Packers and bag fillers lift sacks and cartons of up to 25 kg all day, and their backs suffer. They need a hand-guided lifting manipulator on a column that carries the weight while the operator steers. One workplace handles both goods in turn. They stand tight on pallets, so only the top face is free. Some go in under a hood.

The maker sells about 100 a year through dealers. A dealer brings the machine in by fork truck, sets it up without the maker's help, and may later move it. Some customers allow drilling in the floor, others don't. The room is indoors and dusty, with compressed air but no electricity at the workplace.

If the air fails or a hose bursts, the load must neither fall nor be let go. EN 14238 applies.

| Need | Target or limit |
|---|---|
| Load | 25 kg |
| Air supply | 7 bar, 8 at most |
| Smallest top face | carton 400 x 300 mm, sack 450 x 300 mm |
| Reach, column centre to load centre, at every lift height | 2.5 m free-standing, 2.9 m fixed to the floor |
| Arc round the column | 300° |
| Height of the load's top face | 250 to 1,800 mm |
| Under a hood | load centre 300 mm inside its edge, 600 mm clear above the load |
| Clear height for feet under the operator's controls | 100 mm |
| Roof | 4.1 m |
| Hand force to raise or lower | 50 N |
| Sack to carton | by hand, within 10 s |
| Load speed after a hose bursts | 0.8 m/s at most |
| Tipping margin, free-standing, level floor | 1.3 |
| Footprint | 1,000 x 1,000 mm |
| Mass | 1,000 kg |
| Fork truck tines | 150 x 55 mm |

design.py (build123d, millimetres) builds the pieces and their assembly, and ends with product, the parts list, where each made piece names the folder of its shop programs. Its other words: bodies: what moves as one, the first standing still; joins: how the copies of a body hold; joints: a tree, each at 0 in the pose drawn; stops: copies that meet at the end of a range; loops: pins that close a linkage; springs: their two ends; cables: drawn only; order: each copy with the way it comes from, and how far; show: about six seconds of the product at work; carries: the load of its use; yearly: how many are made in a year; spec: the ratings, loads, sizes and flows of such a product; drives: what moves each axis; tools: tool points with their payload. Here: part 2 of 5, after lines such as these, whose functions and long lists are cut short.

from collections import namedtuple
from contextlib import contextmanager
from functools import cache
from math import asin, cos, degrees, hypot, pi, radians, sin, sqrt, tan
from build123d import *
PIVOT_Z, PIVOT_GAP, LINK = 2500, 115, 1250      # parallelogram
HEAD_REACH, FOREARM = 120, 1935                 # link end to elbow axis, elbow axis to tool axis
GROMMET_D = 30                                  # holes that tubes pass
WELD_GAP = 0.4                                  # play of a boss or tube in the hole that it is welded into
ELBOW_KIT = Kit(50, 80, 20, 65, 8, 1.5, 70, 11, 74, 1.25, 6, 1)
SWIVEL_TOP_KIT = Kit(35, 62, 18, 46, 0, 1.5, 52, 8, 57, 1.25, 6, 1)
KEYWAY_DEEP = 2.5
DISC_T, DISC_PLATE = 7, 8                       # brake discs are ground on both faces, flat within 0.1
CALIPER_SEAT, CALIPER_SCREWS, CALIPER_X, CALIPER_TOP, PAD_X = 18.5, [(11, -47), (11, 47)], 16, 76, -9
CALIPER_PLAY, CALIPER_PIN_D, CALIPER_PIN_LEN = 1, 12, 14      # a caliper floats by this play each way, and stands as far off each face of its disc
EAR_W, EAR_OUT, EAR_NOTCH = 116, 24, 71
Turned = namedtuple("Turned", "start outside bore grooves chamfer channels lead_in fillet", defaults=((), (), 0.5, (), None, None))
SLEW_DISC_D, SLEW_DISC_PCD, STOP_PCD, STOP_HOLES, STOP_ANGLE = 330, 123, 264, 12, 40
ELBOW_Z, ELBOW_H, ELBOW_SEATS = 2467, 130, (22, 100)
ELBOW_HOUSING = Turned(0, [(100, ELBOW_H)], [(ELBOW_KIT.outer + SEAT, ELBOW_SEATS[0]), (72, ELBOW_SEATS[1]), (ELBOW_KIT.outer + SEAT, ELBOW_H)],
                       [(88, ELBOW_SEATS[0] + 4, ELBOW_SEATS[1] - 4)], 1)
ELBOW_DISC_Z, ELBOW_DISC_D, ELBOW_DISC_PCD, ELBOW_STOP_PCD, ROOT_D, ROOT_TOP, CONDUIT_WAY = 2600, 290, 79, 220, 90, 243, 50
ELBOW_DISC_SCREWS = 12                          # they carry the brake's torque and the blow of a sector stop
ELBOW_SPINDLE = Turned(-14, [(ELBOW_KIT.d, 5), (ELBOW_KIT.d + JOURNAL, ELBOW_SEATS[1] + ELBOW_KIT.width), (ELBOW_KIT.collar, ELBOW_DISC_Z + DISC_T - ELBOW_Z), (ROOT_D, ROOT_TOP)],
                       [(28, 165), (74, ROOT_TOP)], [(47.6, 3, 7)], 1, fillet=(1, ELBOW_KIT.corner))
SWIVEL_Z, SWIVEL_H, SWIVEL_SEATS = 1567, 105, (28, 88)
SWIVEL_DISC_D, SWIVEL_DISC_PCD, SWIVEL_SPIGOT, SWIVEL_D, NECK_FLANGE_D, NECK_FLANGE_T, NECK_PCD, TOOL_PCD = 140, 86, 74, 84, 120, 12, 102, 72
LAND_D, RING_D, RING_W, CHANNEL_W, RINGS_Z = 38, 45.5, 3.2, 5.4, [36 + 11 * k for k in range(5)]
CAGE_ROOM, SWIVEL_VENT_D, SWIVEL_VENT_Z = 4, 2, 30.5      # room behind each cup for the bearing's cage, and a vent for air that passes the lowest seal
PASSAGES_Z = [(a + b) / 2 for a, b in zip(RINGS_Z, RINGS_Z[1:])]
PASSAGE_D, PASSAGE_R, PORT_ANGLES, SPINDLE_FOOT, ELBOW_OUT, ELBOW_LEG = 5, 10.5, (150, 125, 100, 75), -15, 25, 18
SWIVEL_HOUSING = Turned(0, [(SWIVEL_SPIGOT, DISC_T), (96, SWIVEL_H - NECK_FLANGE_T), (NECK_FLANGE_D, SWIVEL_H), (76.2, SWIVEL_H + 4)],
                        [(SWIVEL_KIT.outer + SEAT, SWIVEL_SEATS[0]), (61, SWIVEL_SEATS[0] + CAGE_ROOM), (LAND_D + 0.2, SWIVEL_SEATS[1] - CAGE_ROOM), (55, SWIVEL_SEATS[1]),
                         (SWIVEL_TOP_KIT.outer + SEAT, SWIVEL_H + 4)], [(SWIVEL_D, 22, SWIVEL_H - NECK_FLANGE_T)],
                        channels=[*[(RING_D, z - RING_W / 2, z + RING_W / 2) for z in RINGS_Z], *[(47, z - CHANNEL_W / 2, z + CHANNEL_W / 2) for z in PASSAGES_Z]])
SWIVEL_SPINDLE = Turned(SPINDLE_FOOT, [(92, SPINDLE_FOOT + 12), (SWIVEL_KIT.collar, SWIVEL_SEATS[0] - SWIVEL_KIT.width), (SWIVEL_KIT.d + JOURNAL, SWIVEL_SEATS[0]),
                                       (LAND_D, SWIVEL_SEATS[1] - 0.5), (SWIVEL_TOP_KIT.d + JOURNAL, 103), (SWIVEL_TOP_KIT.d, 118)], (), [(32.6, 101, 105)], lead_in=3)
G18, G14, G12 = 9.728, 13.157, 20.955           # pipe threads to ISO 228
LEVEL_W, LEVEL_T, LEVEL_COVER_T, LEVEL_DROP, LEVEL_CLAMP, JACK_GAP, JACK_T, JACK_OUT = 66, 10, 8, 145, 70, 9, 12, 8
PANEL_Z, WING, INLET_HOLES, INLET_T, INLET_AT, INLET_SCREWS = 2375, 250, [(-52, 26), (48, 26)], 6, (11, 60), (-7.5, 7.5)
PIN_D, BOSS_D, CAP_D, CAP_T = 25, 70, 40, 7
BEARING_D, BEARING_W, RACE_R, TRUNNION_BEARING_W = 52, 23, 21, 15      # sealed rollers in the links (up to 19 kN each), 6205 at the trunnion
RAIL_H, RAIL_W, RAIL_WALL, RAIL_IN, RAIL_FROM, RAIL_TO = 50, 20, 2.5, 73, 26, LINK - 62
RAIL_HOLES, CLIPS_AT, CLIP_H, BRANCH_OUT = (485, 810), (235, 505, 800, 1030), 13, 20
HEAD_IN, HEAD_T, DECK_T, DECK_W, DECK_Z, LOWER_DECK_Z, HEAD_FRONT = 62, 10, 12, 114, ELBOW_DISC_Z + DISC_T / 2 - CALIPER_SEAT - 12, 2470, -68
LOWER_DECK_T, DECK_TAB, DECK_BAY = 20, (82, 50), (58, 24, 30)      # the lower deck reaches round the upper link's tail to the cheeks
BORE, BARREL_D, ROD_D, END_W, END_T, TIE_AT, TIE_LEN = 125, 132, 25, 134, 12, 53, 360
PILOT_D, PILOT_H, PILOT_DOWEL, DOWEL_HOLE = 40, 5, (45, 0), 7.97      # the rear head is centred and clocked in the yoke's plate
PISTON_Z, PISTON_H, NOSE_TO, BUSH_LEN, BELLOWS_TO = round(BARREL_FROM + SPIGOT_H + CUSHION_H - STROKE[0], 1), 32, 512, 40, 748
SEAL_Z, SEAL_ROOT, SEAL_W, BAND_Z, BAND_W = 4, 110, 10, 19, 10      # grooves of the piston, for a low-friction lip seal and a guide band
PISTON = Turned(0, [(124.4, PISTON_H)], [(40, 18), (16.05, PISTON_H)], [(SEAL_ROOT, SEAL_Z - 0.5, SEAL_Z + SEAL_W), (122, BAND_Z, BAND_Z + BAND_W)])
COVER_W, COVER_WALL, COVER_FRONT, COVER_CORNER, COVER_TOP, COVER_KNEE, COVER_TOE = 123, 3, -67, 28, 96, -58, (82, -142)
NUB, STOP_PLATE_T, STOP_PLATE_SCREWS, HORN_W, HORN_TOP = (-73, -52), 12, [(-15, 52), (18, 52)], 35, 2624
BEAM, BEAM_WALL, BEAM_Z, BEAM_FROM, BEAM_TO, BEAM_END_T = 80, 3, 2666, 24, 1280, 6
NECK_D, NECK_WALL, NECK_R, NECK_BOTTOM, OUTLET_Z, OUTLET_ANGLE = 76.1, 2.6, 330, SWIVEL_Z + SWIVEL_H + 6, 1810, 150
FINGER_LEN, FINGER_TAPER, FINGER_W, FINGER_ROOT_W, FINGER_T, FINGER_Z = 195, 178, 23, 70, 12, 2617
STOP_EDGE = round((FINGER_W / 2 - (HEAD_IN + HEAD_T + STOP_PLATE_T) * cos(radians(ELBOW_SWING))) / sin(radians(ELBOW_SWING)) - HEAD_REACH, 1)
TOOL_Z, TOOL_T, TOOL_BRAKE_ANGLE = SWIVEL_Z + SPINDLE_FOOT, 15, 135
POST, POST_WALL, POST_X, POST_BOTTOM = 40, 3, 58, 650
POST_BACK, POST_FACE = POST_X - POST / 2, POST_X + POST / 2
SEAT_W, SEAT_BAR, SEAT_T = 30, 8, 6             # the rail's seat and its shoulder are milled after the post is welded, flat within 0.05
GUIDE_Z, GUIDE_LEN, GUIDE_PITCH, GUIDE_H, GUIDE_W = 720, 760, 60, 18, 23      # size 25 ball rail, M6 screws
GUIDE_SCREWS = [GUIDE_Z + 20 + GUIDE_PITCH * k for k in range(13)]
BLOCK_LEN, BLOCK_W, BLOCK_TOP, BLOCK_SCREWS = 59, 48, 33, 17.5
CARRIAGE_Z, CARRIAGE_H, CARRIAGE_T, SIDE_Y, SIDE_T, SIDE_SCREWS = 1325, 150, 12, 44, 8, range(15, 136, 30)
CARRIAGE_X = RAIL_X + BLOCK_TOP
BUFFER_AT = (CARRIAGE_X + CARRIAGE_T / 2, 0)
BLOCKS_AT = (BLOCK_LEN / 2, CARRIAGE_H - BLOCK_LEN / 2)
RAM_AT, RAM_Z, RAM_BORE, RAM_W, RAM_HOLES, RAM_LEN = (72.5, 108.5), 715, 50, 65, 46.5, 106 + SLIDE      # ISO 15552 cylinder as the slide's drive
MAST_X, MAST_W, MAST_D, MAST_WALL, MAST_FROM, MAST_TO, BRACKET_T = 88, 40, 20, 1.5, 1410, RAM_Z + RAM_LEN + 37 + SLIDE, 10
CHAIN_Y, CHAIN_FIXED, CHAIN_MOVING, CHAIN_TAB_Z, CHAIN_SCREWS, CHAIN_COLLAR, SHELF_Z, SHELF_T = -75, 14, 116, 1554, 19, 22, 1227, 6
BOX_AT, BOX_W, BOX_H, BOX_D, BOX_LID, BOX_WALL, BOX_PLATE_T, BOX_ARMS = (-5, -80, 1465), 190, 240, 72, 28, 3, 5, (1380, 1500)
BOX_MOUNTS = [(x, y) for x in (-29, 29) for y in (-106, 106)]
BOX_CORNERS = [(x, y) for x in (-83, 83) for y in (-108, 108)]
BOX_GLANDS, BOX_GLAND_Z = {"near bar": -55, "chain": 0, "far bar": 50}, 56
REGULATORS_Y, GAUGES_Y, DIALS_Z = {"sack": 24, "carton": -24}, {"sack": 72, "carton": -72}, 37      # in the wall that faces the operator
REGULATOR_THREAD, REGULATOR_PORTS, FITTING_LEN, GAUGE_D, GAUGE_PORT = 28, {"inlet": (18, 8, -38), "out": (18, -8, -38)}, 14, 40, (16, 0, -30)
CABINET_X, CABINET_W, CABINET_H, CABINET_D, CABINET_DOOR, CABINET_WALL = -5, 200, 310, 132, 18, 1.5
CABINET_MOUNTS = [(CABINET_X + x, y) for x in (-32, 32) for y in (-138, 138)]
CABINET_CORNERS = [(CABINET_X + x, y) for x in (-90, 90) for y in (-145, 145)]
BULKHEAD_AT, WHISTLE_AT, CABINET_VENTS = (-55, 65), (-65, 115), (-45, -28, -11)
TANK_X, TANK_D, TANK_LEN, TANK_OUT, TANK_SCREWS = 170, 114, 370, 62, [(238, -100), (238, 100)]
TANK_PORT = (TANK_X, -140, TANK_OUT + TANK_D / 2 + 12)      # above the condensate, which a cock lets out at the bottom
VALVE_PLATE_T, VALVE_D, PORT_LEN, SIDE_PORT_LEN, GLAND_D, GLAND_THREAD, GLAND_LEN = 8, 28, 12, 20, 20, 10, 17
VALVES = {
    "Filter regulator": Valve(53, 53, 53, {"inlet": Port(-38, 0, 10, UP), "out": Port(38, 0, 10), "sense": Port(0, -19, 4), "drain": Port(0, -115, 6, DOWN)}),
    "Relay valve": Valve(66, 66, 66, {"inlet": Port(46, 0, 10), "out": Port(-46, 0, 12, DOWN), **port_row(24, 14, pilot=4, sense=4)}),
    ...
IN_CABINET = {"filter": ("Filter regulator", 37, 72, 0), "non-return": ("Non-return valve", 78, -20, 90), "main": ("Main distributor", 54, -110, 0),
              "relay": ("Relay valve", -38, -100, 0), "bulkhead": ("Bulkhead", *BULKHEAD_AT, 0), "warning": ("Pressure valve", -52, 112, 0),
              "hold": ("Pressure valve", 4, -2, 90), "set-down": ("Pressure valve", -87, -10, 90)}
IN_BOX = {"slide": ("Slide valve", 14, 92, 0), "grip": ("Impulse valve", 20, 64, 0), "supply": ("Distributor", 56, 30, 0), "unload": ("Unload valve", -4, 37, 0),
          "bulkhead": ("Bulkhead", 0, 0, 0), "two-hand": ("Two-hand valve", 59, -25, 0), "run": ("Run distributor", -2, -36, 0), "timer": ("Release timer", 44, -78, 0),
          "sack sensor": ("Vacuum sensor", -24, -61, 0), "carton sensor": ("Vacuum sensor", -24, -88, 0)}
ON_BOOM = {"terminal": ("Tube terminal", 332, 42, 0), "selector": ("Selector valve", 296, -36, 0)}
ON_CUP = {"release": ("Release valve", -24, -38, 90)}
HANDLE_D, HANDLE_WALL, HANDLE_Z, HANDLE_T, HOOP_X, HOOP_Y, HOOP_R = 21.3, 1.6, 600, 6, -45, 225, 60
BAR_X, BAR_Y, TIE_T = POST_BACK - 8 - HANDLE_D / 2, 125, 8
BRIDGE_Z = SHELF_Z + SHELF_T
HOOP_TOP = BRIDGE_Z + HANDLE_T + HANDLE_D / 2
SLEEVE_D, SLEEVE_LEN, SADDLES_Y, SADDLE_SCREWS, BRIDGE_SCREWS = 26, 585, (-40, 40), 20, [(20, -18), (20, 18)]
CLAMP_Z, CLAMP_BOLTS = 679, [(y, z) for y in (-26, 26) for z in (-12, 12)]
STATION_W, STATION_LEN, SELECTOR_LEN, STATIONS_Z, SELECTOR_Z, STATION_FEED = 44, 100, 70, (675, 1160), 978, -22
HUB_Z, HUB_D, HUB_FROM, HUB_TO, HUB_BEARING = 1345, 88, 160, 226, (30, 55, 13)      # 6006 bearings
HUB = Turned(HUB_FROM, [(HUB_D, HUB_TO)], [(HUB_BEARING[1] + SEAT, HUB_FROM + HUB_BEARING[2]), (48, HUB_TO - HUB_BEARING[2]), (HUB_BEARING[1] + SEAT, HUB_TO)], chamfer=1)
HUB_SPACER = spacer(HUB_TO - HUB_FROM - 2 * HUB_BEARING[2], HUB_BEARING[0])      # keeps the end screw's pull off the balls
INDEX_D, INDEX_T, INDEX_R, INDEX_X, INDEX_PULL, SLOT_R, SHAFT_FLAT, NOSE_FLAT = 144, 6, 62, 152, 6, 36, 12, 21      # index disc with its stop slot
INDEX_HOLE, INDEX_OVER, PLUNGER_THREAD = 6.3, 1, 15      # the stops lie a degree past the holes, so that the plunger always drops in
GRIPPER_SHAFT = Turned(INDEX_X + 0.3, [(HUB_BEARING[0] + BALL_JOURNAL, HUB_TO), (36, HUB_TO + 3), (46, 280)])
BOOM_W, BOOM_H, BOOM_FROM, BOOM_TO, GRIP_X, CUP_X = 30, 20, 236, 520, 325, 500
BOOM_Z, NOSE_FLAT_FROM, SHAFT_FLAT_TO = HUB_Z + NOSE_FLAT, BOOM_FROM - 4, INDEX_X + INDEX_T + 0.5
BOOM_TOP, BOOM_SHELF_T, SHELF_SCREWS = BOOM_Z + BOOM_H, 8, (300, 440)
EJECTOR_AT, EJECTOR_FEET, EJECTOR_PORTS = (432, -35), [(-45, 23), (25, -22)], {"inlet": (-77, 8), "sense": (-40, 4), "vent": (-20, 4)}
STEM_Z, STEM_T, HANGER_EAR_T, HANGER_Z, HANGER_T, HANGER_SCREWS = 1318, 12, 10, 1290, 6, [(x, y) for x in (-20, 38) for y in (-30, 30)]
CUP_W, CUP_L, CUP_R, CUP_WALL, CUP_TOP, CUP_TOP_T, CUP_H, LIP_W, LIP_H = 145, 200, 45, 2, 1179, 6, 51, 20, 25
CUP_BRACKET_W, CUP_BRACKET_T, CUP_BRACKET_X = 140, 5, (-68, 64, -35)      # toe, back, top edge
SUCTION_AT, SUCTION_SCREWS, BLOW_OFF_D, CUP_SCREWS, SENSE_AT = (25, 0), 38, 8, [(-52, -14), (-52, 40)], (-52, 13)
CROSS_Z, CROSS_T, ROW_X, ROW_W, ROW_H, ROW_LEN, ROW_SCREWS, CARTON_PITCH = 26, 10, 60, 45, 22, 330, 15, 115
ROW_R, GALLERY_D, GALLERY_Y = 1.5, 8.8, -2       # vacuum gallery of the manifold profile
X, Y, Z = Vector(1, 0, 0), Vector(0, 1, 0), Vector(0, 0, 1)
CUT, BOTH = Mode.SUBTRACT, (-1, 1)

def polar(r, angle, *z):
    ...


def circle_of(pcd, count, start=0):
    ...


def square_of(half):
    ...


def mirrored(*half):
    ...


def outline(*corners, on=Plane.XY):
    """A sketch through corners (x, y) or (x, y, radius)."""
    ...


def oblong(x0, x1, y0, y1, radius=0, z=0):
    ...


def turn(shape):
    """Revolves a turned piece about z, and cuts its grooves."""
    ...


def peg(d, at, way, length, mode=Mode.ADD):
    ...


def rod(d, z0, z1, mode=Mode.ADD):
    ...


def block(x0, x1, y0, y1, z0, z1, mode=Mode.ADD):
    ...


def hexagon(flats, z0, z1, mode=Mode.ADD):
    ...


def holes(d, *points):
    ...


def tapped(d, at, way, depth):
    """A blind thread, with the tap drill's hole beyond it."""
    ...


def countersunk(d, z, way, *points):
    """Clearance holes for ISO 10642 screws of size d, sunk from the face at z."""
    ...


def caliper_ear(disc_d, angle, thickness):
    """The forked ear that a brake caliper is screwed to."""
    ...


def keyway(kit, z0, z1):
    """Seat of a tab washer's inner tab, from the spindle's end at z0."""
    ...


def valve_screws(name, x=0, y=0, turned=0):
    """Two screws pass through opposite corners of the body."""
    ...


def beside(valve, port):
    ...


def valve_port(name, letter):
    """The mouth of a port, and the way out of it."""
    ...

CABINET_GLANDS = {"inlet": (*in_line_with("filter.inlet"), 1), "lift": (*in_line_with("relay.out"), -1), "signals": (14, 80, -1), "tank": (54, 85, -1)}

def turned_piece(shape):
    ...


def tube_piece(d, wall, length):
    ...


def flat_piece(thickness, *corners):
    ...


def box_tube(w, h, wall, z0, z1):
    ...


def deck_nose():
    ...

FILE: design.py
@cache
def make_lower_deck():
    rear, half = HEAD_REACH + HEAD_FRONT, DECK_W / 2
    with BuildPart() as piece:
        extrude(outline(*deck_nose(), *mirrored((rear, half), (rear, HEAD_IN), (DECK_TAB[0], HEAD_IN), DECK_TAB, DECK_BAY)[::-1]), LOWER_DECK_T)
        holes(ELBOW_HOUSING.outside[0][0] + WELD_GAP, (0, 0))
        tapped(5, (COVER_FRONT + COVER_WALL, 0, DECK_T / 2), X, 9)
    return piece.part


@cache
def make_elbow_housing():
    return turned_piece(ELBOW_HOUSING)


@cache
def make_stop_plate():
    top, rear = HORN_TOP - PIVOT_Z, STOP_EDGE + HORN_W
    with BuildPart() as piece:
        extrude(outline((-36, 36, 4), (40, 36, 6), (rear, 72, 10), (rear, top, 3), (STOP_EDGE, top), (STOP_EDGE, 100, 5), (0, 90, 15), (-36, 62, 8)), STOP_PLATE_T)
        holes(11, *STOP_PLATE_SCREWS)
    return piece.part


def cover_body(wall, mode):
    """Outside of the elbow cover, or the room in it: a faceted prism over a slanted floor."""
    half, front, corner, (toe_x, toe_z) = COVER_W / 2 - wall, COVER_FRONT + wall, COVER_CORNER - 0.6 * wall, COVER_TOE
    slope, rear = (toe_z - COVER_KNEE) / (toe_x - COVER_FRONT), HEAD_REACH + HEAD_FRONT - 1 + 10 * wall
    floor = lambda x: COVER_KNEE + slope * (x - COVER_FRONT) + wall * hypot(1, slope)
    with BuildPart() as body:
        extrude(outline((front, floor(front)), (toe_x + wall, floor(toe_x + wall)), (toe_x + wall, toe_z + 40), (rear, -60), (rear, COVER_TOP + wall), (front, COVER_TOP + wall),
                        on=Plane.XZ), half, both=True)
        extrude(outline((front, half - corner), (front, corner - half), (front + corner, -half), (200, -half), (200, half), (front + corner, half)), 200, both=True, mode=Mode.INTERSECT)
    add(body.part, mode=mode)


@cache
def make_elbow_cover():
    with BuildPart() as piece:
        cover_body(0, Mode.ADD)
        cover_body(COVER_WALL, CUT)
        block(-EAR_W / 2 - 1, 100, 30, 100, DECK_Z - PIVOT_Z - 1, 120, CUT)      # passes the brake's ear
        block(25, 100, -16, 16, -160, -100, CUT)                                 # passes the conduit
        for z in (DECK_Z, LOWER_DECK_Z):
            peg(5.5, (COVER_FRONT, 0, z + DECK_T / 2 - PIVOT_Z), X, COVER_WALL, CUT)
        peg(6.4, (HEAD_REACH + NUB[0] - 4, -COVER_W, NUB[1]), Y, 2 * COVER_W, CUT)
    return piece.part


@cache
def make_elbow_spindle():
    with BuildPart() as piece:
        turn(ELBOW_SPINDLE)
        keyway(ELBOW_KIT, ELBOW_SPINDLE.start, 3)
        peg(CONDUIT_WAY, (0, 0, BEAM_Z - ELBOW_Z), X, ROOT_D, CUT)      # way for the conduit
        for x, y in circle_of(ELBOW_DISC_PCD, ELBOW_DISC_SCREWS):
            tapped(5, (x, y, ELBOW_DISC_Z + DISC_T - ELBOW_Z), Z, 13)
    return piece.part


@cache
def make_elbow_disc():
    with BuildPart() as piece:
        rod(ELBOW_DISC_D, 0, DISC_T)
        holes(65.3, (0, 0))
        holes(10, *circle_of(ELBOW_STOP_PCD, STOP_HOLES, 15))
        countersunk(5, 0, -Z, *circle_of(ELBOW_DISC_PCD, ELBOW_DISC_SCREWS))
    return piece.part


@cache
def make_finger():
    with BuildPart() as piece:
        extrude(outline(*mirrored((-25, FINGER_ROOT_W / 2), (-FINGER_TAPER, FINGER_W / 2), (-FINGER_LEN, FINGER_W / 2, 5))), FINGER_T)
        holes(ROOT_D, (0, 0))
    return piece.part


@cache
def make_beam():
    with BuildPart() as piece:
        box_tube(BEAM, BEAM, BEAM_WALL, BEAM_FROM, BEAM_TO)
        peg(ROOT_D, (-BEAM, 0, 0), X, 2 * BEAM, CUT)
    return piece.part


@cache
def make_beam_end():
    with BuildPart() as piece:
        extrude(oblong(-BEAM / 2, BEAM / 2, -BEAM / 2, BEAM / 2, 2 * BEAM_WALL), BEAM_END_T)
        holes(NECK_D - 2 * NECK_WALL, (0, 0))
    return piece.part


@cache
def make_gooseneck():
    start, drop = BEAM_TO + BEAM_END_T - FOREARM, NECK_BOTTOM - BEAM_Z
    with BuildPart() as piece:
        with BuildLine(Plane.XZ) as path:
            FilletPolyline((start, 0), (0, 0), (0, drop), radius=NECK_R)
        with BuildSketch(Plane.YZ.offset(start)):
            Circle(NECK_D / 2)
            Circle(NECK_D / 2 - NECK_WALL, mode=CUT)
        sweep(path=path.line)
        peg(GROMMET_D, (0, 0, OUTLET_Z - BEAM_Z), Vector(polar(1, OUTLET_ANGLE)), NECK_D, CUT)
    return piece.part


@cache
def make_neck_flange():
    with BuildPart() as piece:
        rod(NECK_FLANGE_D, 0, NECK_FLANGE_T)
        holes(NECK_D + WELD_GAP, (0, 0))
        holes(8.5, *circle_of(NECK_PCD, 6, 48))
    return piece.part


@cache
def make_swivel_housing():
    with BuildPart() as piece:
        turn(SWIVEL_HOUSING)
        for x, y in circle_of(NECK_PCD, 6, 48):
            peg(8.5, (x, y, SWIVEL_H), -Z, NECK_FLANGE_T, CUT)
        for x, y in circle_of(SWIVEL_DISC_PCD, 6):
            tapped(4, (x, y, DISC_T), Z, 10.5)
        for z, angle in zip(PASSAGES_Z, PORT_ANGLES):
            tapped(G18, polar(SWIVEL_D / 2, angle, z), Vector(polar(-1, angle)), 9)
            peg(PASSAGE_D, polar(SWIVEL_D / 2, angle, z), Vector(polar(-1, angle)), SWIVEL_D / 2, CUT)
        peg(SWIVEL_VENT_D, polar(SWIVEL_D / 2, PORT_ANGLES[0], SWIVEL_VENT_Z), Vector(polar(-1, PORT_ANGLES[0])), SWIVEL_D / 2, CUT)
    return piece.part


@cache
def make_swivel_disc():
    with BuildPart() as piece:
        rod(SWIVEL_DISC_D, 0, DISC_T)
        holes(SWIVEL_SPIGOT + 0.3, (0, 0))
        countersunk(4, 0, -Z, *circle_of(SWIVEL_DISC_PCD, 6))
    return piece.part


@cache
def make_swivel_spindle():
    with BuildPart() as piece:
        turn(SWIVEL_SPINDLE)
        keyway(SWIVEL_TOP_KIT, SWIVEL_SPINDLE.outside[-1][1], SWIVEL_SPINDLE.grooves[0][2])
        for x, y in circle_of(TOOL_PCD, 4, 45):
            peg(8, (x, y, SPINDLE_FOOT), Z, 12, CUT)
        for k, z in enumerate(PASSAGES_Z):      # each channel leads through a countersunk cross hole down to a port of its own
            angle = 45 + 90 * k
            peg(G18, polar(PASSAGE_R, angle, SPINDLE_FOOT), Z, 9, CUT)
            peg(8.8, polar(PASSAGE_R, angle, SPINDLE_FOOT), Z, z + 3 - SPINDLE_FOOT, CUT)
            with Locations(Plane(polar(LAND_D / 2, angle, z), z_dir=polar(1, angle, 0))):
                CounterSinkHole(PASSAGE_D / 2, PASSAGE_D / 2 + 1, depth=LAND_D / 2 - PASSAGE_R, counter_sink_angle=90)
    return piece.part


# ---------------------------------------------------------------- tool frame and slide
@cache
def make_tool_plate():
    with BuildPart() as piece:
        rod(96, 0, TOOL_T)
        extrude(oblong(0, POST_FACE + 6, -27, 27, 4), TOOL_T)
        caliper_ear(SWIVEL_DISC_D, TOOL_BRAKE_ANGLE, TOOL_T)
        holes(42, (0, 0))
        holes(9, *circle_of(TOOL_PCD, 4, 45))
    return piece.part


@cache
def make_post():
    with BuildPart() as piece:
        box_tube(POST, POST, POST_WALL, POST_BOTTOM, TOOL_Z - TOOL_T)
        for z in GUIDE_SCREWS:
            peg(6.6, (POST / 2, 0, z), -X, 2 * POST_WALL, CUT)
    return piece.part


@cache
def make_rail_seat():
    with BuildPart() as piece:
        block(0, SEAT_BAR, -SEAT_W / 2, SEAT_W / 2, GUIDE_Z, GUIDE_Z + GUIDE_LEN)
        block(SEAT_T, SEAT_BAR, -GUIDE_W / 2, SEAT_W / 2, GUIDE_Z, GUIDE_Z + GUIDE_LEN, CUT)
        for z in GUIDE_SCREWS:
            peg(6, (0, 0, z), X, SEAT_T, CUT)
    return piece.part


@cache
def make_ram_foot():
    x, y = RAM_AT
    with BuildPart() as piece:
        extrude(outline((POST_BACK + 2, POST / 2), (POST_FACE, POST / 2), (POST_FACE, -POST / 2), (136, -POST / 2, 8), (136, 30, 8), (x + 34, y - 34), (x + 34, y + 34, 6),
                        (POST_BACK + 2, y + 34, 6)), BRACKET_T)
        holes(9, *[(x + u, y + v) for u, v in square_of(RAM_HOLES / 2)])
        holes(6, BUFFER_AT)
    return piece.part


def chain_holes(x):
    holes(CHAIN_COLLAR + 0.5, (x, CHAIN_Y))
    holes(5.5, (x, CHAIN_Y - CHAIN_SCREWS), (x, CHAIN_Y + CHAIN_SCREWS))


@cache
def make_handle_shelf():
    with BuildPart() as piece:
        extrude(oblong(-4, POST_BACK, CHAIN_Y - 28, 32, 4), SHELF_T)
        chain_holes(CHAIN_FIXED)
        holes(6, *BRIDGE_SCREWS)
    return piece.part


@cache
def make_box_arm():
    return flat_piece(SHELF_T, (-POST / 2, -POST / 2), (-POST / 2 - 30, BOX_AT[1] + BOX_PLATE_T), (POST / 2, BOX_AT[1] + BOX_PLATE_T), (POST / 2, -POST / 2))


@cache
def make_box_plate():
    with BuildPart() as piece:
        extrude(outline((-40, -115, 6), (40, -115, 6), (86, -92, 6), (86, 48, 6), (40, 115, 6), (-40, 115, 6)), BOX_PLATE_T)
        holes(GROMMET_D, (0, 0))
        holes(5, *BOX_MOUNTS)
    return piece.part


@cache
def make_carriage_plate():
    with BuildPart() as piece:
        extrude(outline((-30, 0, 3), (SIDE_Y, 0), (SIDE_Y, CARRIAGE_H), (-30, CARRIAGE_H, 5), (-30, CHAIN_TAB_Z - CARRIAGE_Z), (-48, CHAIN_TAB_Z - CARRIAGE_Z),
                        (-48, 110, 10), (-30, 90, 10)), CARRIAGE_T)
        holes(6.6, *[(s * BLOCK_SCREWS, z) for s in (-1, 1) for z in BLOCKS_AT])
        for z in SIDE_SCREWS:
            tapped(6, (SIDE_Y, z, CARRIAGE_T / 2), -X, 15)
    return piece.part


@cache
def make_chain_tab():
    with BuildPart() as piece:
        extrude(oblong(-18, 18, CHAIN_Y - 28, -26, 4), SHELF_T)
        chain_holes(0)
    return piece.part


@cache
def make_side_plate():
    with BuildPart() as piece:
        extrude(outline((MAST_X - MAST_W / 2, 0, 4), (INDEX_X - 5, 0), (INDEX_X - 5, 80, 3), (HUB_FROM + 2, 80, 3), (HUB_FROM + 2, 0), (208, 0, 4), (208, CARRIAGE_H, 12),
                        (MAST_X - MAST_W / 2, CARRIAGE_H, 4)), SIDE_T)
        holes(6.6, *[(CARRIAGE_X + CARRIAGE_T / 2, z) for z in SIDE_SCREWS])
    return piece.part


@cache
def make_mast():
    with BuildPart() as piece:
        box_tube(MAST_W, MAST_D, MAST_WALL, MAST_FROM, MAST_TO)
    return piece.part


@cache
def make_mast_lug():
    (x, y), near = RAM_AT, SIDE_Y + SIDE_T
    with BuildPart() as piece:
        extrude(outline((MAST_X - MAST_W / 2, near, 3), (MAST_X + MAST_W / 2 + 4, near, 3), (MAST_X + MAST_W / 2 + 4, near + MAST_D + 6, 8), (x + 18, y + 20, 14), (x - 20, y + 20, 14),
                        (x - 20, y - 16, 10)), BRACKET_T)
        holes(17, RAM_AT)
    return piece.part


@cache
def make_hub():
    with BuildPart() as piece:
        turn(HUB)
        peg(DOWEL_HOLE, (0, SLOT_R, HUB_FROM), Z, 12, CUT)
    return piece.part


@cache
def make_hub_spacer():
    return turned_piece(HUB_SPACER)


@cache
def make_plunger_lug():
    with BuildPart() as piece:
        extrude(outline((-36, -22), (-36, 22), (-INDEX_R - 13, 12, 9), (-INDEX_R - 13, -12, 9)), JACK_T)
        holes(HUB_D, (0, 0))
        holes(12, (-INDEX_R, 0))
    return piece.part


# ---------------------------------------------------------------- handle
@cache
def make_hoop():
    with BuildPart() as piece:
        with BuildLine(Plane.YZ) as path:
            FilletPolyline((-HOOP_Y, 0), (-HOOP_Y, HOOP_TOP - HANDLE_Z), (HOOP_Y, HOOP_TOP - HANDLE_Z), (HOOP_Y, 0), radius=HOOP_R)
        with BuildSketch(Plane((0, -HOOP_Y, 0))):
            Circle(HANDLE_D / 2)
            Circle(HANDLE_D / 2 - HANDLE_WALL, mode=CUT)
        sweep(path=path.line)
    return piece.part


@cache
def make_grip_sleeve():
    return tube_piece(SLEEVE_D, (SLEEVE_D - HANDLE_D) / 2, SLEEVE_LEN)


@cache
def make_handle_bar():
    return tube_piece(HANDLE_D, HANDLE_WALL, BRIDGE_Z - HANDLE_Z)


@cache
def make_handle_sole():
    with BuildPart() as piece:
        extrude(outline(*mirrored((BAR_X + 15, BAR_Y + 10, 20), (HOOP_X + 6, HOOP_Y + 21, 13), (HOOP_X - 20, HOOP_Y + 4, 13), (BAR_X - 15, BAR_Y - 2, 10))), HANDLE_T)
        countersunk(8, 0, -Z, (HOOP_X, -HOOP_Y), (HOOP_X, HOOP_Y))
        holes(6, (BAR_X, -BAR_Y), (BAR_X, BAR_Y))      # drains
    return piece.part


@cache
def make_handle_bridge():
    with BuildPart() as piece:
        extrude(outline(*mirrored((POST_BACK - 4, 32, 4), (-16, 32, 5), (-16, BAR_Y - 18, 5), (BAR_X + 15, BAR_Y - 18, 8), (BAR_X + 15, BAR_Y + 18, 8), (HOOP_X - 6, BAR_Y + 18, 10),
                                  (HOOP_X - 30, 55, 10))), HANDLE_T)
        holes(6.6, *BRIDGE_SCREWS)
        holes(17, *[(BAR_X + STATION_FEED, s * BAR_Y) for s in (-1, 1)])
        holes(5, *[(HOOP_X + s * SADDLE_SCREWS, y) for s in (-1, 1) for y in SADDLES_Y])
    return piece.part

@cache
def make_handle_tie():
    half = [(24, 40, 10), (72, BAR_Y - 15, 10), (72, BAR_Y + 10, 4), (42, BAR_Y + 10, 4), (42, BAR_Y - 15, 10), (-24, 40, 10)]
    with BuildPart() as piece:
        extrude(outline(*[(y, z, r) for z, y, r in half], *[(-y, z, r) for z, y, r in half[::-1]]), TIE_T)
        holes(9, *CLAMP_BOLTS)
    return piece.part


@cache
def make_clamp_plate():
    with BuildPart() as piece:
        extrude(oblong(-39, 39, -25, 25, 6), TIE_T)
        holes(9, *CLAMP_BOLTS)
    return piece.part


# ---------------------------------------------------------------- valve plates
def valve_plate(corners, mounts, valves):
    with BuildPart() as piece:
        extrude(outline(*corners), VALVE_PLATE_T)
        countersunk(5, VALVE_PLATE_T, Z, *mounts)
        holes(4, *[at for valve in valves.values() for at in valve_screws(*valve)])
        holes(GROMMET_D + 4, valves["bulkhead"][1:3])
    return piece.part


def notched(x0, x1, y0, y1, by):
    return [(x0 + by, y0), (x1 - by, y0), (x1, y0 + by), (x1, y1 - by), (x1 - by, y1), (x0 + by, y1), (x0, y1 - by), (x0, y0 + by)]


@cache
def make_cabinet_plate():
    return valve_plate(notched(CABINET_X - 97, CABINET_X + 97, -147, 147, 25), CABINET_MOUNTS, IN_CABINET)


@cache
def make_logic_plate():
    return valve_plate(notched(-89, 89, -114, 114, 27), BOX_MOUNTS, IN_BOX)


# ---------------------------------------------------------------- gripper
@cache
def make_gripper_shaft():
    with BuildPart() as piece:
        turn(GRIPPER_SHAFT)
        block(-30, 30, NOSE_FLAT, 30, NOSE_FLAT_FROM, 290, CUT)
        block(-30, 30, SHAFT_FLAT, 30, INDEX_X - 1, SHAFT_FLAT_TO, CUT)
        tapped(10, (0, 0, GRIPPER_SHAFT.start), Z, 24)
    return piece.part


@cache
def make_index_disc():
    end = 90 + INDEX_OVER - degrees(0.2 / SLOT_R)
    with BuildPart() as piece:
        rod(INDEX_D, 0, INDEX_T)
        with BuildSketch():
            Circle(15.1)
            with Locations((0, SHAFT_FLAT + 0.1)):
                Rectangle(40, 10, align=(Align.CENTER, Align.MIN), mode=CUT)
            SlotArc(Edge.make_three_point_arc(polar(-SLOT_R, -end), (-SLOT_R, 0), polar(-SLOT_R, end)), 8.4)
        extrude(amount=INDEX_T, mode=CUT)
        holes(INDEX_HOLE, (-INDEX_R, 0), (INDEX_R, 0))
    return piece.part


@cache
def make_boom():
    with BuildPart() as piece:
        block(BOOM_FROM, BOOM_TO, -BOOM_W / 2, BOOM_W / 2, 0, BOOM_H)
        holes(8, (GRIP_X, 0))
        holes(6, *[(x, 0) for x in SHELF_SCREWS])
        holes(12, (CUP_X, 0))
    return piece.part


@cache
def make_cup_stem():
    with BuildPart() as piece:
        extrude(oblong(-16, 16, 0, BOOM_Z - STEM_Z), STEM_T)
        rod(32, 0, STEM_T)
        holes(12.5, (0, 0))
    return piece.part


@cache
def make_hanger_plate():
    with BuildPart() as piece:
        extrude(oblong(-48, 52, -42, 42, 8), HANGER_T)
        holes(6.6, *HANGER_SCREWS)
    return piece.part


@cache
def make_hanger_ear():
    foot = HANGER_Z + HANGER_T - STEM_Z
    with BuildPart() as piece:
        extrude(outline((-22, foot), (22, foot), (15, 17, 12), (-15, 17, 12)), HANGER_EAR_T)
        holes(12.5, (0, 0))
    return piece.part


@cache
def make_cup_bracket():
    (toe, back, edge), t, top = CUP_BRACKET_X, CUP_BRACKET_T, HANGER_Z - CUP_TOP
    with BuildPart() as piece:
        extrude(outline((toe, 0), (back, 0, 2.5 * t), (back, top, 2.5 * t), (edge, top), (edge, top - t), (back - t, top - t, 1.5 * t), (back - t, t, 1.5 * t), (toe, t), on=Plane.XZ),
                CUP_BRACKET_W / 2, both=True)
        for x, y in HANGER_SCREWS:
            peg(6.6, (x, y, top), -Z, t, CUT)
        for d, (x, y) in cup_holes(6.6, 5, 16):
            peg(d, (x, y, 0), Z, t, CUT)
    return piece.part


def cup_holes(six, four, sense):
    (x, y), release = SUCTION_AT, ON_CUP["release"]
    return [(24, SUCTION_AT), (BLOW_OFF_D, release[1:3]), (sense, SENSE_AT), *[(six, at) for at in CUP_SCREWS], *[(6.6, (x, y + s * SUCTION_SCREWS)) for s in (-1, 1)],
            *[(four, at) for at in valve_screws(*release)]]


def cup_shape(out=0, z=0):
    return oblong(-CUP_W / 2 - out, CUP_W / 2 + out, -CUP_L / 2 - out, CUP_L / 2 + out, CUP_R + out, z)


@cache
def make_cup_top():
    with BuildPart() as piece:
        extrude(cup_shape(), CUP_TOP_T)
        for d, at in cup_holes(6, 4, G18):
            holes(d, at)
    return piece.part


@cache
def make_cup_wall():
    with BuildPart() as piece:
        extrude(cup_shape(), CUP_H)
        extrude(cup_shape(-CUP_WALL), CUP_H, mode=CUT)
        split(bisect_by=Plane.XZ)
    return piece.part


def cup_ring(thickness):
    with BuildPart() as piece:
        extrude(cup_shape(LIP_W), thickness)
        extrude(cup_shape(-CUP_WALL), thickness, mode=CUT)
    return piece.part


@cache
def make_cup_rim():
    return cup_ring(CUP_WALL)


@cache
def make_cup_lip():
    return cup_ring(LIP_H)


def ejector_screws():
    return [(EJECTOR_AT[0] + x, EJECTOR_AT[1] + y) for x, y in EJECTOR_FEET]


@cache
def make_boom_shelf():
    with BuildPart() as piece:
        extrude(outline((255, -62, 5), (484, -62, 5), (484, BOOM_W / 2, 5), (360, BOOM_W / 2, 5), (360, 68, 5), (304, 68, 5), (304, BOOM_W / 2, 5), (255, BOOM_W / 2, 5)), BOOM_SHELF_T)
        holes(6.6, *[(at, 0) for at in SHELF_SCREWS])
        holes(4, *ejector_screws(), *[at for valve in ON_BOOM.values() for at in valve_screws(*valve)])
    return piece.part


@cache
def make_cross_bar():
    with BuildPart() as piece:
        extrude(oblong(-ROW_X - ROW_W / 2 - 4, ROW_X + ROW_W / 2 + 4, -17, 17, 4), CROSS_T)
        holes(10.5, (0, 0))
        holes(6.6, *[(r * ROW_X + s * ROW_SCREWS, 0) for r in (-1, 1) for s in (-1, 1)])
    return piece.part


@cache
def make_manifold():
    with BuildPart() as piece:
        extrude(oblong(-ROW_W / 2, ROW_W / 2, -ROW_H / 2, ROW_H / 2, ROW_R, -ROW_LEN / 2), ROW_LEN)
        with BuildSketch(Plane.XY.offset(-ROW_LEN / 2)):
            with Locations((0, GALLERY_Y)):
                Circle(GALLERY_D / 2)
        extrude(amount=ROW_LEN, mode=CUT)
        for end in (-1, 1):
            peg(G18, (0, GALLERY_Y, end * ROW_LEN / 2), -end * Z, 9, CUT)
        for k in (-1, 0, 1):
            peg(G14, (0, ROW_H / 2, k * CARTON_PITCH), -Y, 8, CUT)
            peg(11.8, (0, ROW_H / 2, k * CARTON_PITCH), -Y, 13, CUT)
        for s in (-1, 1):
            tapped(6, (s * ROW_SCREWS, -ROW_H / 2, 0), Y, 13)
    return piece.part


# ================================================================ bought pieces
SOCKET_HEAD = {3: (5.5, 2.5), 4: (7, 3), 5: (8.5, 4), 6: (10, 5), 8: (13, 6), 10: (16, 8), 12: (18, 10)}      # head and key, ISO 4762
BUTTON_HEAD = {5: (9.5, 2.75, 3), 6: (10.5, 3.3, 4), 8: (14, 4.4, 5), 10: (17.5, 5.5, 6)}      # head, height and key, ISO 7380
HEXAGON = {6: (10, 4, 5.2), 8: (13, 5.3, 6.8), 10: (16, 6.4, 8.4), 12: (18, 7.5, 10.8), 16: (24, 10, 14.8), 20: (30, 12.5, 18)}      # flats, bolt head, nut


def spun(*points, mode=Mode.ADD):
    revolve(outline(*points, on=Plane.XZ), Axis.Z, mode=mode)


def shank(d, length):
    return [(0, -length), (d / 2 - 0.6, -length), (d / 2, 0.6 - length)]


def hex_head(flats, height):
    hexagon(flats, 0, height)
    corner, edge = flats * 0.6, flats * 0.06
    spun((0, 0), (flats / 2, 0), (corner, edge), (corner, height - edge), (flats / 2, height), (0, height), mode=Mode.INTERSECT)


@cache
def make_socket_screw(d, length):
    head, key = SOCKET_HEAD[d]
    with BuildPart() as piece:
        spun(*shank(d, length), (d / 2, 0), (head / 2, 0), (head / 2, 0.9 * d), (head / 2 - 0.1 * d, d), (0, d))
        hexagon(key, 0.45 * d, d, CUT)
    return piece.part


@cache
def make_button_screw(d, length):
    head, height, key = BUTTON_HEAD[d]
    with BuildPart() as piece:
        spun(*shank(d, length), (d / 2, 0), (head / 2, 0), (head / 2, 0.15 * height), (0.42 * head, 0.7 * height, 0.3 * d), (0.24 * head, height), (0, height))
        hexagon(key, 0.35 * height, height, CUT)
    return piece.part


@cache
def make_sunk_screw(d, length):
    with BuildPart() as piece:
        spun(*shank(d, length), (d / 2, -0.62 * d), (1.12 * d, 0), (0, 0))
        hexagon(round(0.62 * d), -0.44 * d, 0, CUT)
    return piece.part


@cache
def make_hex_bolt(d, length):
    with BuildPart() as piece:
        hex_head(*HEXAGON[d][:2])
        spun(*shank(d, length), (d / 2, 0), (0, 0))
    return piece.part


@cache
def make_stud(d, length, key=0):
    with BuildPart() as piece:
        spun(*shank(d, length), (d / 2, 0), (0, 0))
        if key:
            hexagon(key, -0.6 * d, 0, CUT)
    return piece.part


@cache
def make_nut(d, height=0):
    with BuildPart() as piece:
        hex_head(HEXAGON[d][0], height or HEXAGON[d][2])
        holes(d, (0, 0))
    return piece.part


@cache
def make_nyloc(d):
    flats, _, height = HEXAGON[d]
    with BuildPart() as piece:
        hex_head(flats, height)
        spun((0, height), (0.47 * flats, height), (0.4 * flats, height + 0.3 * d), (0, height + 0.3 * d))
        holes(d, (0, 0))
    return piece.part


@cache
def make_ring(bore, d, height):
    return tube_piece(d, (d - bore) / 2, height)


@cache
def make_o_ring(bore, cord):
    with BuildPart() as piece:
        Torus((bore + cord) / 2, cord / 2)
    return piece.part


@cache
def make_dowel(d, length):
    return turned_piece(Turned(0, [(d, length)], chamfer=d / 10))


@cache
def make_pivot_inner():
    with BuildPart() as piece:
        rod(BEARING_D, 0, BEARING_W)
        with Locations((0, 0, BEARING_W / 2)):
            Sphere(RACE_R, mode=Mode.INTERSECT)
        holes(PIN_D, (0, 0))
    return piece.part


@cache
def make_pivot_outer():
    with BuildPart() as piece:
        rod(BEARING_D, 0, BEARING_W)
        with Locations((0, 0, BEARING_W / 2)):
            Sphere(RACE_R + 0.02, mode=CUT)
    return piece.part


def raceway(kit, z):
    return (kit.d + (0.42 + 0.26 * z / kit.width) * (kit.outer - kit.d)) / 2


@cache
def make_bearing_cone(kit):
    with BuildPart() as piece:
        spun((kit.d / 2, 0), (raceway(kit, 0), 0), (raceway(kit, kit.width - 2), kit.width - 2), (kit.collar / 2 + 1, kit.width),
             (kit.d / 2 + kit.corner, kit.width), (kit.d / 2, kit.width - kit.corner))
    return piece.part


@cache
def make_bearing_cup(kit):
    width = round(0.76 * kit.width, 1)
    with BuildPart() as piece:
        spun((raceway(kit, 0) + 0.05, 0), (kit.outer / 2, 0), (kit.outer / 2, width), (raceway(kit, width) + 0.05, width))
    return piece.part


@cache
def make_shaft_seal(kit):
    r, out, w = kit.collar / 2, kit.outer / 2, kit.seal_w
    with BuildPart() as piece:
        spun((out, 0), (out, w), (r + 1, w), (r, 3), (r, 2), (r + 2, 1), (r + 2.5, w - 2), (out - 2, w - 2), (out - 2, 0))
    return piece.part


@cache
def make_tab_washer(kit):
    with BuildPart() as piece:
        rod(kit.washer_d, 0, kit.washer_t)
        rod(kit.d + 0.2, 0, kit.washer_t, CUT)
        block(kit.d / 2 - KEYWAY_DEEP + 0.2, kit.d / 2 + 2, 0.1 - kit.tab / 2, kit.tab / 2 - 0.1, 0, kit.washer_t)
        block(-kit.washer_d / 2, 2.5 - kit.nut_d / 2, -2.5, 2.5, 0, kit.washer_t)
        with PolarLocations(kit.washer_d / 2, 13, 0):
            Box(kit.washer_d - kit.nut_d, 5, 4 * kit.washer_t, mode=CUT)
    return piece.part


@cache
def make_locknut(kit):
    with BuildPart() as piece:
        spun((kit.d / 2, 0), (kit.nut_d / 2 - 3, 0), (kit.nut_d / 2, 2), (kit.nut_d / 2, kit.nut_h), (kit.d / 2, kit.nut_h))
        with PolarLocations(kit.nut_d / 2, 4):
            Box(5, kit.tab, 4 * kit.nut_h, mode=CUT)
    return piece.part


@cache
def make_caliper():
    """About the disc's edge, with x pointing away from the disc. Springs apply it; air under its tandem piston releases it."""
    top, under = CALIPER_SEAT - CALIPER_PLAY, CALIPER_SEAT - CALIPER_PIN_LEN + CALIPER_PLAY
    near, far, lining = CALIPER_X - 36, CALIPER_X + 36, -DISC_T / 2 - CALIPER_PLAY
    with BuildPart() as piece:
        block(near, far - 10, -34, 34, lining - 7, under)
        extrude(oblong(near, far, -56, 56, 8, under), top - under)
        block(near - 1, 3, -35, 35, lining - 1.5, 8, CUT)
        block(-19, -1, -22, 22, lining - 1.5, lining)
        peg(68, (CALIPER_X, 0, top), Z, 52 - top)
        extrude(oblong(near, far, -36, 36, 5, 52), 10)
        for x, y in square_of(29):
            peg(5, (CALIPER_X + x, y, top), Z, 48)
        peg(13, (CALIPER_X, 0, 62), Z, CALIPER_TOP - 62)
        peg(12, (PAD_X, 0, 8), Z, 20, CUT)
        holes(CALIPER_PIN_D + 0.06, *CALIPER_SCREWS)
    return piece.part


@cache
def make_caliper_pin():
    with BuildPart() as piece:
        rod(CALIPER_PIN_D, -CALIPER_PIN_LEN, 0)
        hexagon(16, -CALIPER_PIN_LEN - 3, -CALIPER_PIN_LEN)
        holes(8, (0, 0))
    return piece.part


@cache
def make_caliper_pad():
    with BuildPart() as piece:
        block(-19, -1, -22, 22, DISC_T / 2 + CALIPER_PLAY, 8)
        peg(11.9, (PAD_X, 0, 8), Z, 18)
    return piece.part


@cache
def make_rod_end(bore, d, width, length, shank_d, thread):
    """The eye lies about y; the shank points to -z."""
    with BuildPart() as piece:
        peg(d, (0, -width / 2, 0), Y, width)
        spun((0, -length), (shank_d / 2, -length), (shank_d / 2, -0.62 * length), (width / 2 - 1, -0.38 * d), (0, -0.38 * d))
        Sphere(0.87 * bore + 0.03, mode=CUT)
        rod(thread, -length, 1.55 * thread - length, CUT)
    return piece.part


@cache
def make_rod_end_ball(bore, width):
    with BuildPart() as piece:
        Sphere(0.87 * bore)
        peg(3 * bore, (0, -width / 2, 0), Y, width, Mode.INTERSECT)
        peg(bore, (0, -width, 0), Y, 2 * width, CUT)
    return piece.part


@cache
def make_bellows():
    length, cuff, sleeve, folds = BELLOWS_TO - NOSE_TO + 13, 13, 40, 16
    pitch = (length - cuff - sleeve - 2) / (folds + 0.5)
    wave = [(14 if k % 2 else 24, cuff + 2 + k * pitch / 2) for k in range(2 * folds + 1)] + [(18.5, length - sleeve), (18.5, length - cuff - 2)]
    with BuildPart() as piece:
        spun((22, 0), (22, cuff - 1), *[(r + 2, z) for r, z in wave], (17, length - cuff + 2), (17, length), (14.6, length), (14.6, length - cuff), *wave[::-1], (19.5, cuff), (19.5, 0))      # the cuffs stretch
    return piece.part


@cache
def make_guide_band():
    with BuildPart() as piece:
        rod(124.9, 0, BAND_W)
        rod(PISTON.grooves[1][0], 0, BAND_W, CUT)
        block(0, BORE, -1, 1, 0, BAND_W, CUT)
    return piece.part


@cache
def make_lip_seal():
    """Its lips face the pressure, at z = 0."""
    r, out = SEAL_ROOT / 2, BORE / 2
    with BuildPart() as piece:
        spun((r, 0), (r + 1.5, 0), (r + 3, 6), (out - 3, 6), (out - 1.2, 0), (out + 0.3, 0.8), (out - 0.6, 6), (out - 0.6, SEAL_W), (r, SEAL_W))
    return piece.part


@cache
def make_elbow_fitting():
    """Its leg points along x."""
    with BuildPart() as piece:
        rod(G18, -6, 0)
        hexagon(12, 0, 5)
        rod(11, 5, ELBOW_OUT)
        peg(13, (-6.5, 0, ELBOW_OUT), X, ELBOW_LEG + 6.5)
        rod(6, -6, ELBOW_OUT + 2, CUT)
        peg(8, (-4, 0, ELBOW_OUT), X, ELBOW_LEG + 4, CUT)
    return piece.part


@cache
def make_fitting(thread, d, length, engaged=6):
    with BuildPart() as piece:
        spun((0, -engaged), (thread / 2, -engaged), (thread / 2, 0), (d / 2, 0), (d / 2, length - 4), (d / 2 - 1.5, length - 3), (d / 2 - 1.5, length), (0, length))
        rod(thread / 2, -engaged, length, CUT)
    return piece.part


@cache
def make_plug(thread, d, length):
    with BuildPart() as piece:
        spun((0, -6), (thread / 2, -6), (thread / 2, 0), (d / 2, 0), (d / 2 - 1, length), (0, length))
        hexagon(5, length - 3, length, CUT)
    return piece.part


@cache
def make_blocking_valve():
    with BuildPart() as piece:
        rod(G12, -12, 0)
        hexagon(24, 0, 6)
        rod(26, 6, 38)
        peg(20, (0, 0, 20), X, 30)
        rod(12, 38, 46)
        peg(8, (0, 0, 30), Y, 18)      # bleed button
        rod(12, -12, 26, CUT)
        peg(10, (0, 0, 20), X, 30, CUT)
    return piece.part


@cache
def make_gland():
    with BuildPart() as piece:
        rod(GLAND_D, -GLAND_THREAD, 0)
        hexagon(GLAND_D + 4, 0, 4)
        spun((0, 4), (GLAND_D / 2 + 1.5, 4), (GLAND_D / 2 + 1.5, GLAND_LEN - 3), (GLAND_D / 2 - 0.5, GLAND_LEN), (0, GLAND_LEN))
        holes(GLAND_D - 4.5, (0, 0))
    return piece.part


@cache
def make_gland_nut():
    with BuildPart() as piece:
        hexagon(GLAND_D + 6, 0, 6)
        holes(GLAND_D, (0, 0))
    return piece.part


@cache
def make_grommet():
    with BuildPart() as piece:
        spun((11, -11), (GROMMET_D / 2 - 1, -11), (GROMMET_D / 2 + 1.5, -8), (GROMMET_D / 2 + 0.4, -8), (GROMMET_D / 2 + 0.4, 0), (GROMMET_D / 2 + 2, 0), (GROMMET_D / 2 + 1, 2), (11, 2))
    return piece.part


@cache
def make_conduit_clip(outlet=0):
    with BuildPart() as piece:
        block(-9, 9, -8, 8, 0, CLIP_H)
        peg(23, (-9, 0, CLIP_H), X, 18)
        peg(16.5, (-9, 0, CLIP_H), X, 18, CUT)
        rod(5.8, -2, 0)
        anchor = [(0.8, 0), (0.8, -9.5), (2.6, -RAIL_WALL - 0.1), (3.4, -RAIL_WALL - 0.1), (1.2, -12)]
        extrude(outline(*anchor, *[(-x, z) for x, z in anchor[::-1]], on=Plane.XZ), 1.5, both=True)
        if outlet:
            peg(10, (0, 9, CLIP_H), Y, outlet - 9)
    return piece.part


def valve_body(name):
    valve = w, h, d, ports, knob = VALVES[name]
    extrude(oblong(-w / 2, w / 2, -h / 2, h / 2, 3), d)
    for letter, spot in ports.items():
        mouth, way = valve_port(name, letter)
        peg(spot.tube + 6, mouth, -way, SIDE_PORT_LEN + spot.tube / 2 + 3 if beside(valve, spot) else PORT_LEN)
        if abs(spot.x) > w / 2:
            peg(spot.tube + 4, (spot.x, spot.y, d / 2), (-spot.x, 0, 0), abs(spot.x))
    if knob:
        peg(14, (*knob, d), Z, 10)
    for x, y in valve_screws(name) * (d > VALVE_D):
        with Locations((x, y, VALVE_D)):
            Box(10, 10, d, align=(Align.CENTER, Align.CENTER, Align.MIN), mode=CUT)
    holes(4.5, *valve_screws(name))


@cache
def make_valve(name):
    with BuildPart() as piece:
        valve_body(name)
    return piece.part


@cache
def make_filter_regulator():
    """It hangs bowl down, 200 high, with its gauge toward the door."""
    d = VALVES["Filter regulator"].d
    with BuildPart() as piece:
        valve_body("Filter regulator")
        peg(34, (0, d / 2, d / 2), Y, 44)
        peg(34, (0, -d / 2, d / 2), -Y, 12)
        peg(38, (0, -d / 2 - 12, d / 2), -Y, 74)
        peg(30, (0, 6, d), Z, 18)
    return piece.part


@cache
def make_relay_valve():
    """165 high, with its diaphragm case and bias knob on top and its exhaust throttle toward the door."""
    d = VALVES["Relay valve"].d
    with BuildPart() as piece:
        valve_body("Relay valve")
        peg(44, (0, d / 2, d / 2), Y, 8)
        peg(62, (0, d / 2 + 8, d / 2), Y, 20)
        peg(36, (0, d / 2 + 28, d / 2), Y, 46)
        peg(28, (0, d / 2 + 74, d / 2), Y, 25)
        peg(22, (0, -16, d), Z, 30)
    return piece.part


@cache
def make_precision_regulator():
    """About the inner face of the wall that carries it; its ports point along x."""
    with BuildPart() as piece:
        extrude(oblong(-18, 18, -18, 18, 3), -50)
        rod(REGULATOR_THREAD, 0, 11)
        spun((0, 11), (12, 11), (12, 27, 2), (0, 27))
        for mouth in REGULATOR_PORTS.values():
            tapped(G18, mouth, -X, 8)
    return piece.part


@cache
def make_vacuum_gauge():
    """About the outer face of the wall that carries it; its port points along x."""
    with BuildPart() as piece:
        spun((0, -36), (5, -36), (5, -22), (GAUGE_D / 2, -22), (GAUGE_D / 2, 0), (GAUGE_D / 2 + 2, 0), (GAUGE_D / 2 + 2, 5, 1), (18, 5), (18, 3), (0, 3))
        peg(9, GAUGE_PORT, -X, GAUGE_PORT[0])
        block(-3, 13, -0.5, 0.5, 3, 4)
        with Locations((0, 0, 3)), PolarLocations(15.5, 11, 45, 297):
            Box(3, 0.6, 0.6, mode=CUT)
    return piece.part


@cache
def make_whistle():
    with BuildPart() as piece:
        rod(GLAND_D, -GLAND_THREAD, 0)
        hexagon(GLAND_D + 4, 0, 4)
        rod(16, 4, 24)
        peg(13, (0, 0, 12), X, 26)
        block(-9, -3, -9, 9, 10, 14, CUT)
    return piece.part


@cache
def make_inlet_valve():
    with BuildPart() as piece:
        block(-11, 11, 0, 22, -16, 16)
        peg(16, (11, 11, -6), X, 15)
        peg(16, (0, 11, 16), Z, 14)
        peg(20, (0, 1, 29), Y, 55)
        peg(8, (0, 22, 8), Y, 8)
        block(-4, 42, 28, 31, 4, 12)
        for z in INLET_SCREWS:
            peg(5, (0, 0, z), Y, 9, CUT)
    return piece.part


@cache
def make_reservoir():
    half, r = TANK_LEN / 2, TANK_D / 2
    with BuildPart() as piece:
        with Locations(Plane((TANK_X, 0, TANK_OUT), z_dir=Y)):
            add(make_tank_shell(half, r))
        for x, y in TANK_SCREWS:
            block(TANK_X - 20, x + 10, y - 15, y + 15, 0, 4)
            block(TANK_X - 20, TANK_X + 20, y - 15, y + 15, 4, 10)
        holes(6.6, *TANK_SCREWS)
        peg(16, TANK_PORT, Y, 28)
        peg(14, Vector(TANK_PORT) + Y * 20, -Z, 14)
        for s in BOTH:
            peg(G14, (TANK_X, s * (half + 10), TANK_OUT), -s * Y, 9, CUT)
    return piece.part


@cache
def make_tank_shell(half, r):
    with BuildPart() as piece:
        spun((0, -half - 10), (11, -half - 10), (11, -half), (r, 8 - half, 34), (r, half - 8, 34), (11, half), (11, half + 10), (0, half + 10))
        spun((0, 3 - half), (r - 2.5, 11 - half, 32), (r - 2.5, half - 11, 32), (0, half - 3), mode=CUT)
    return piece.part


@cache
def make_safety_valve():
    with BuildPart() as piece:
        rod(G14, -8, 0)
        hexagon(17, 0, 8)
        rod(14, 8, 23)
        block(-3, 3, -4, 22, 23, 27)
    return piece.part


@cache
def make_drain_cock():
    with BuildPart() as piece:
        rod(G14, -8, 0)
        hexagon(17, 0, 6)
        rod(9, 6, 20)
        block(-12, 12, -1.5, 1.5, 12, 18)
    return piece.part


def enclosure(x, w, h, depth, wall, radius, corners, post):
    extrude(oblong(x - w / 2, x + w / 2, -h / 2, h / 2, radius), depth)
    extrude(oblong(x - w / 2 + wall, x + w / 2 - wall, wall - h / 2, h / 2 - wall, radius - wall, wall), depth, mode=CUT)
    for at in corners:
        peg(post, (*at, depth - 14), Z, 14)
        peg(5, (*at, depth - 14), Z, 14, CUT)


def wall_hole(x, edge, z, d=GLAND_D + 0.4):
    peg(d, (x, edge, z), Y if edge < 0 else -Y, 6, CUT)


@cache
def make_cabinet():
    with BuildPart() as piece:
        enclosure(CABINET_X, CABINET_W, CABINET_H, CABINET_D, CABINET_WALL, 4, CABINET_CORNERS, 19)
        holes(5.5, *CABINET_MOUNTS)
        holes(GROMMET_D, BULKHEAD_AT)
        peg(6, (CABINET_X - CABINET_W / 2, 8, 50), -X, 1.2)      # rivet of the earth stud
        for x, z, s in (*CABINET_GLANDS.values(), (*WHISTLE_AT, -1)):
            wall_hole(x, s * CABINET_H / 2, z)
        for x in CABINET_VENTS:
            wall_hole(x, -CABINET_H / 2, 90, 12)      # lets the relay's exhaust out
    return piece.part


@cache
def make_cabinet_door():
    x0, x1, half = CABINET_X - CABINET_W / 2, CABINET_X + CABINET_W / 2, CABINET_H / 2
    with BuildPart() as piece:
        extrude(oblong(x0, x1, -half, half, 4, 3), CABINET_DOOR - 3)
        extrude(oblong(x0 + 3, x1 - 3, 3 - half, half - 3, 2), 3)
        extrude(oblong(x0 + 4.5, x1 - 4.5, 4.5 - half, half - 4.5, 1), CABINET_DOOR - CABINET_WALL, mode=CUT)
        for at in CABINET_CORNERS:
            peg(13, (*at, 0), Z, CABINET_DOOR)
        holes(5.5, *CABINET_CORNERS)
        peg(28, (x0 + 25, 0, CABINET_DOOR), Z, 4)
    return piece.part


@cache
def make_tool_box():
    with BuildPart() as piece:
        enclosure(0, BOX_W, BOX_H, BOX_D, BOX_WALL, 10, BOX_CORNERS, 19)
        holes(5.5, *BOX_MOUNTS)
        holes(GROMMET_D, (0, 0))
        for x in BOX_GLANDS.values():
            wall_hole(x, -BOX_H / 2, BOX_GLAND_Z)
        for d, row in ((REGULATOR_THREAD, REGULATORS_Y), (GAUGE_D, GAUGES_Y)):
            for y in row.values():
                peg(d + 0.4, (-BOX_W / 2, y, DIALS_Z), X, BOX_WALL, CUT)
        wall_hole(0, -BOX_H / 2, 20, 10)      # lets the valves' exhaust out
    return piece.part
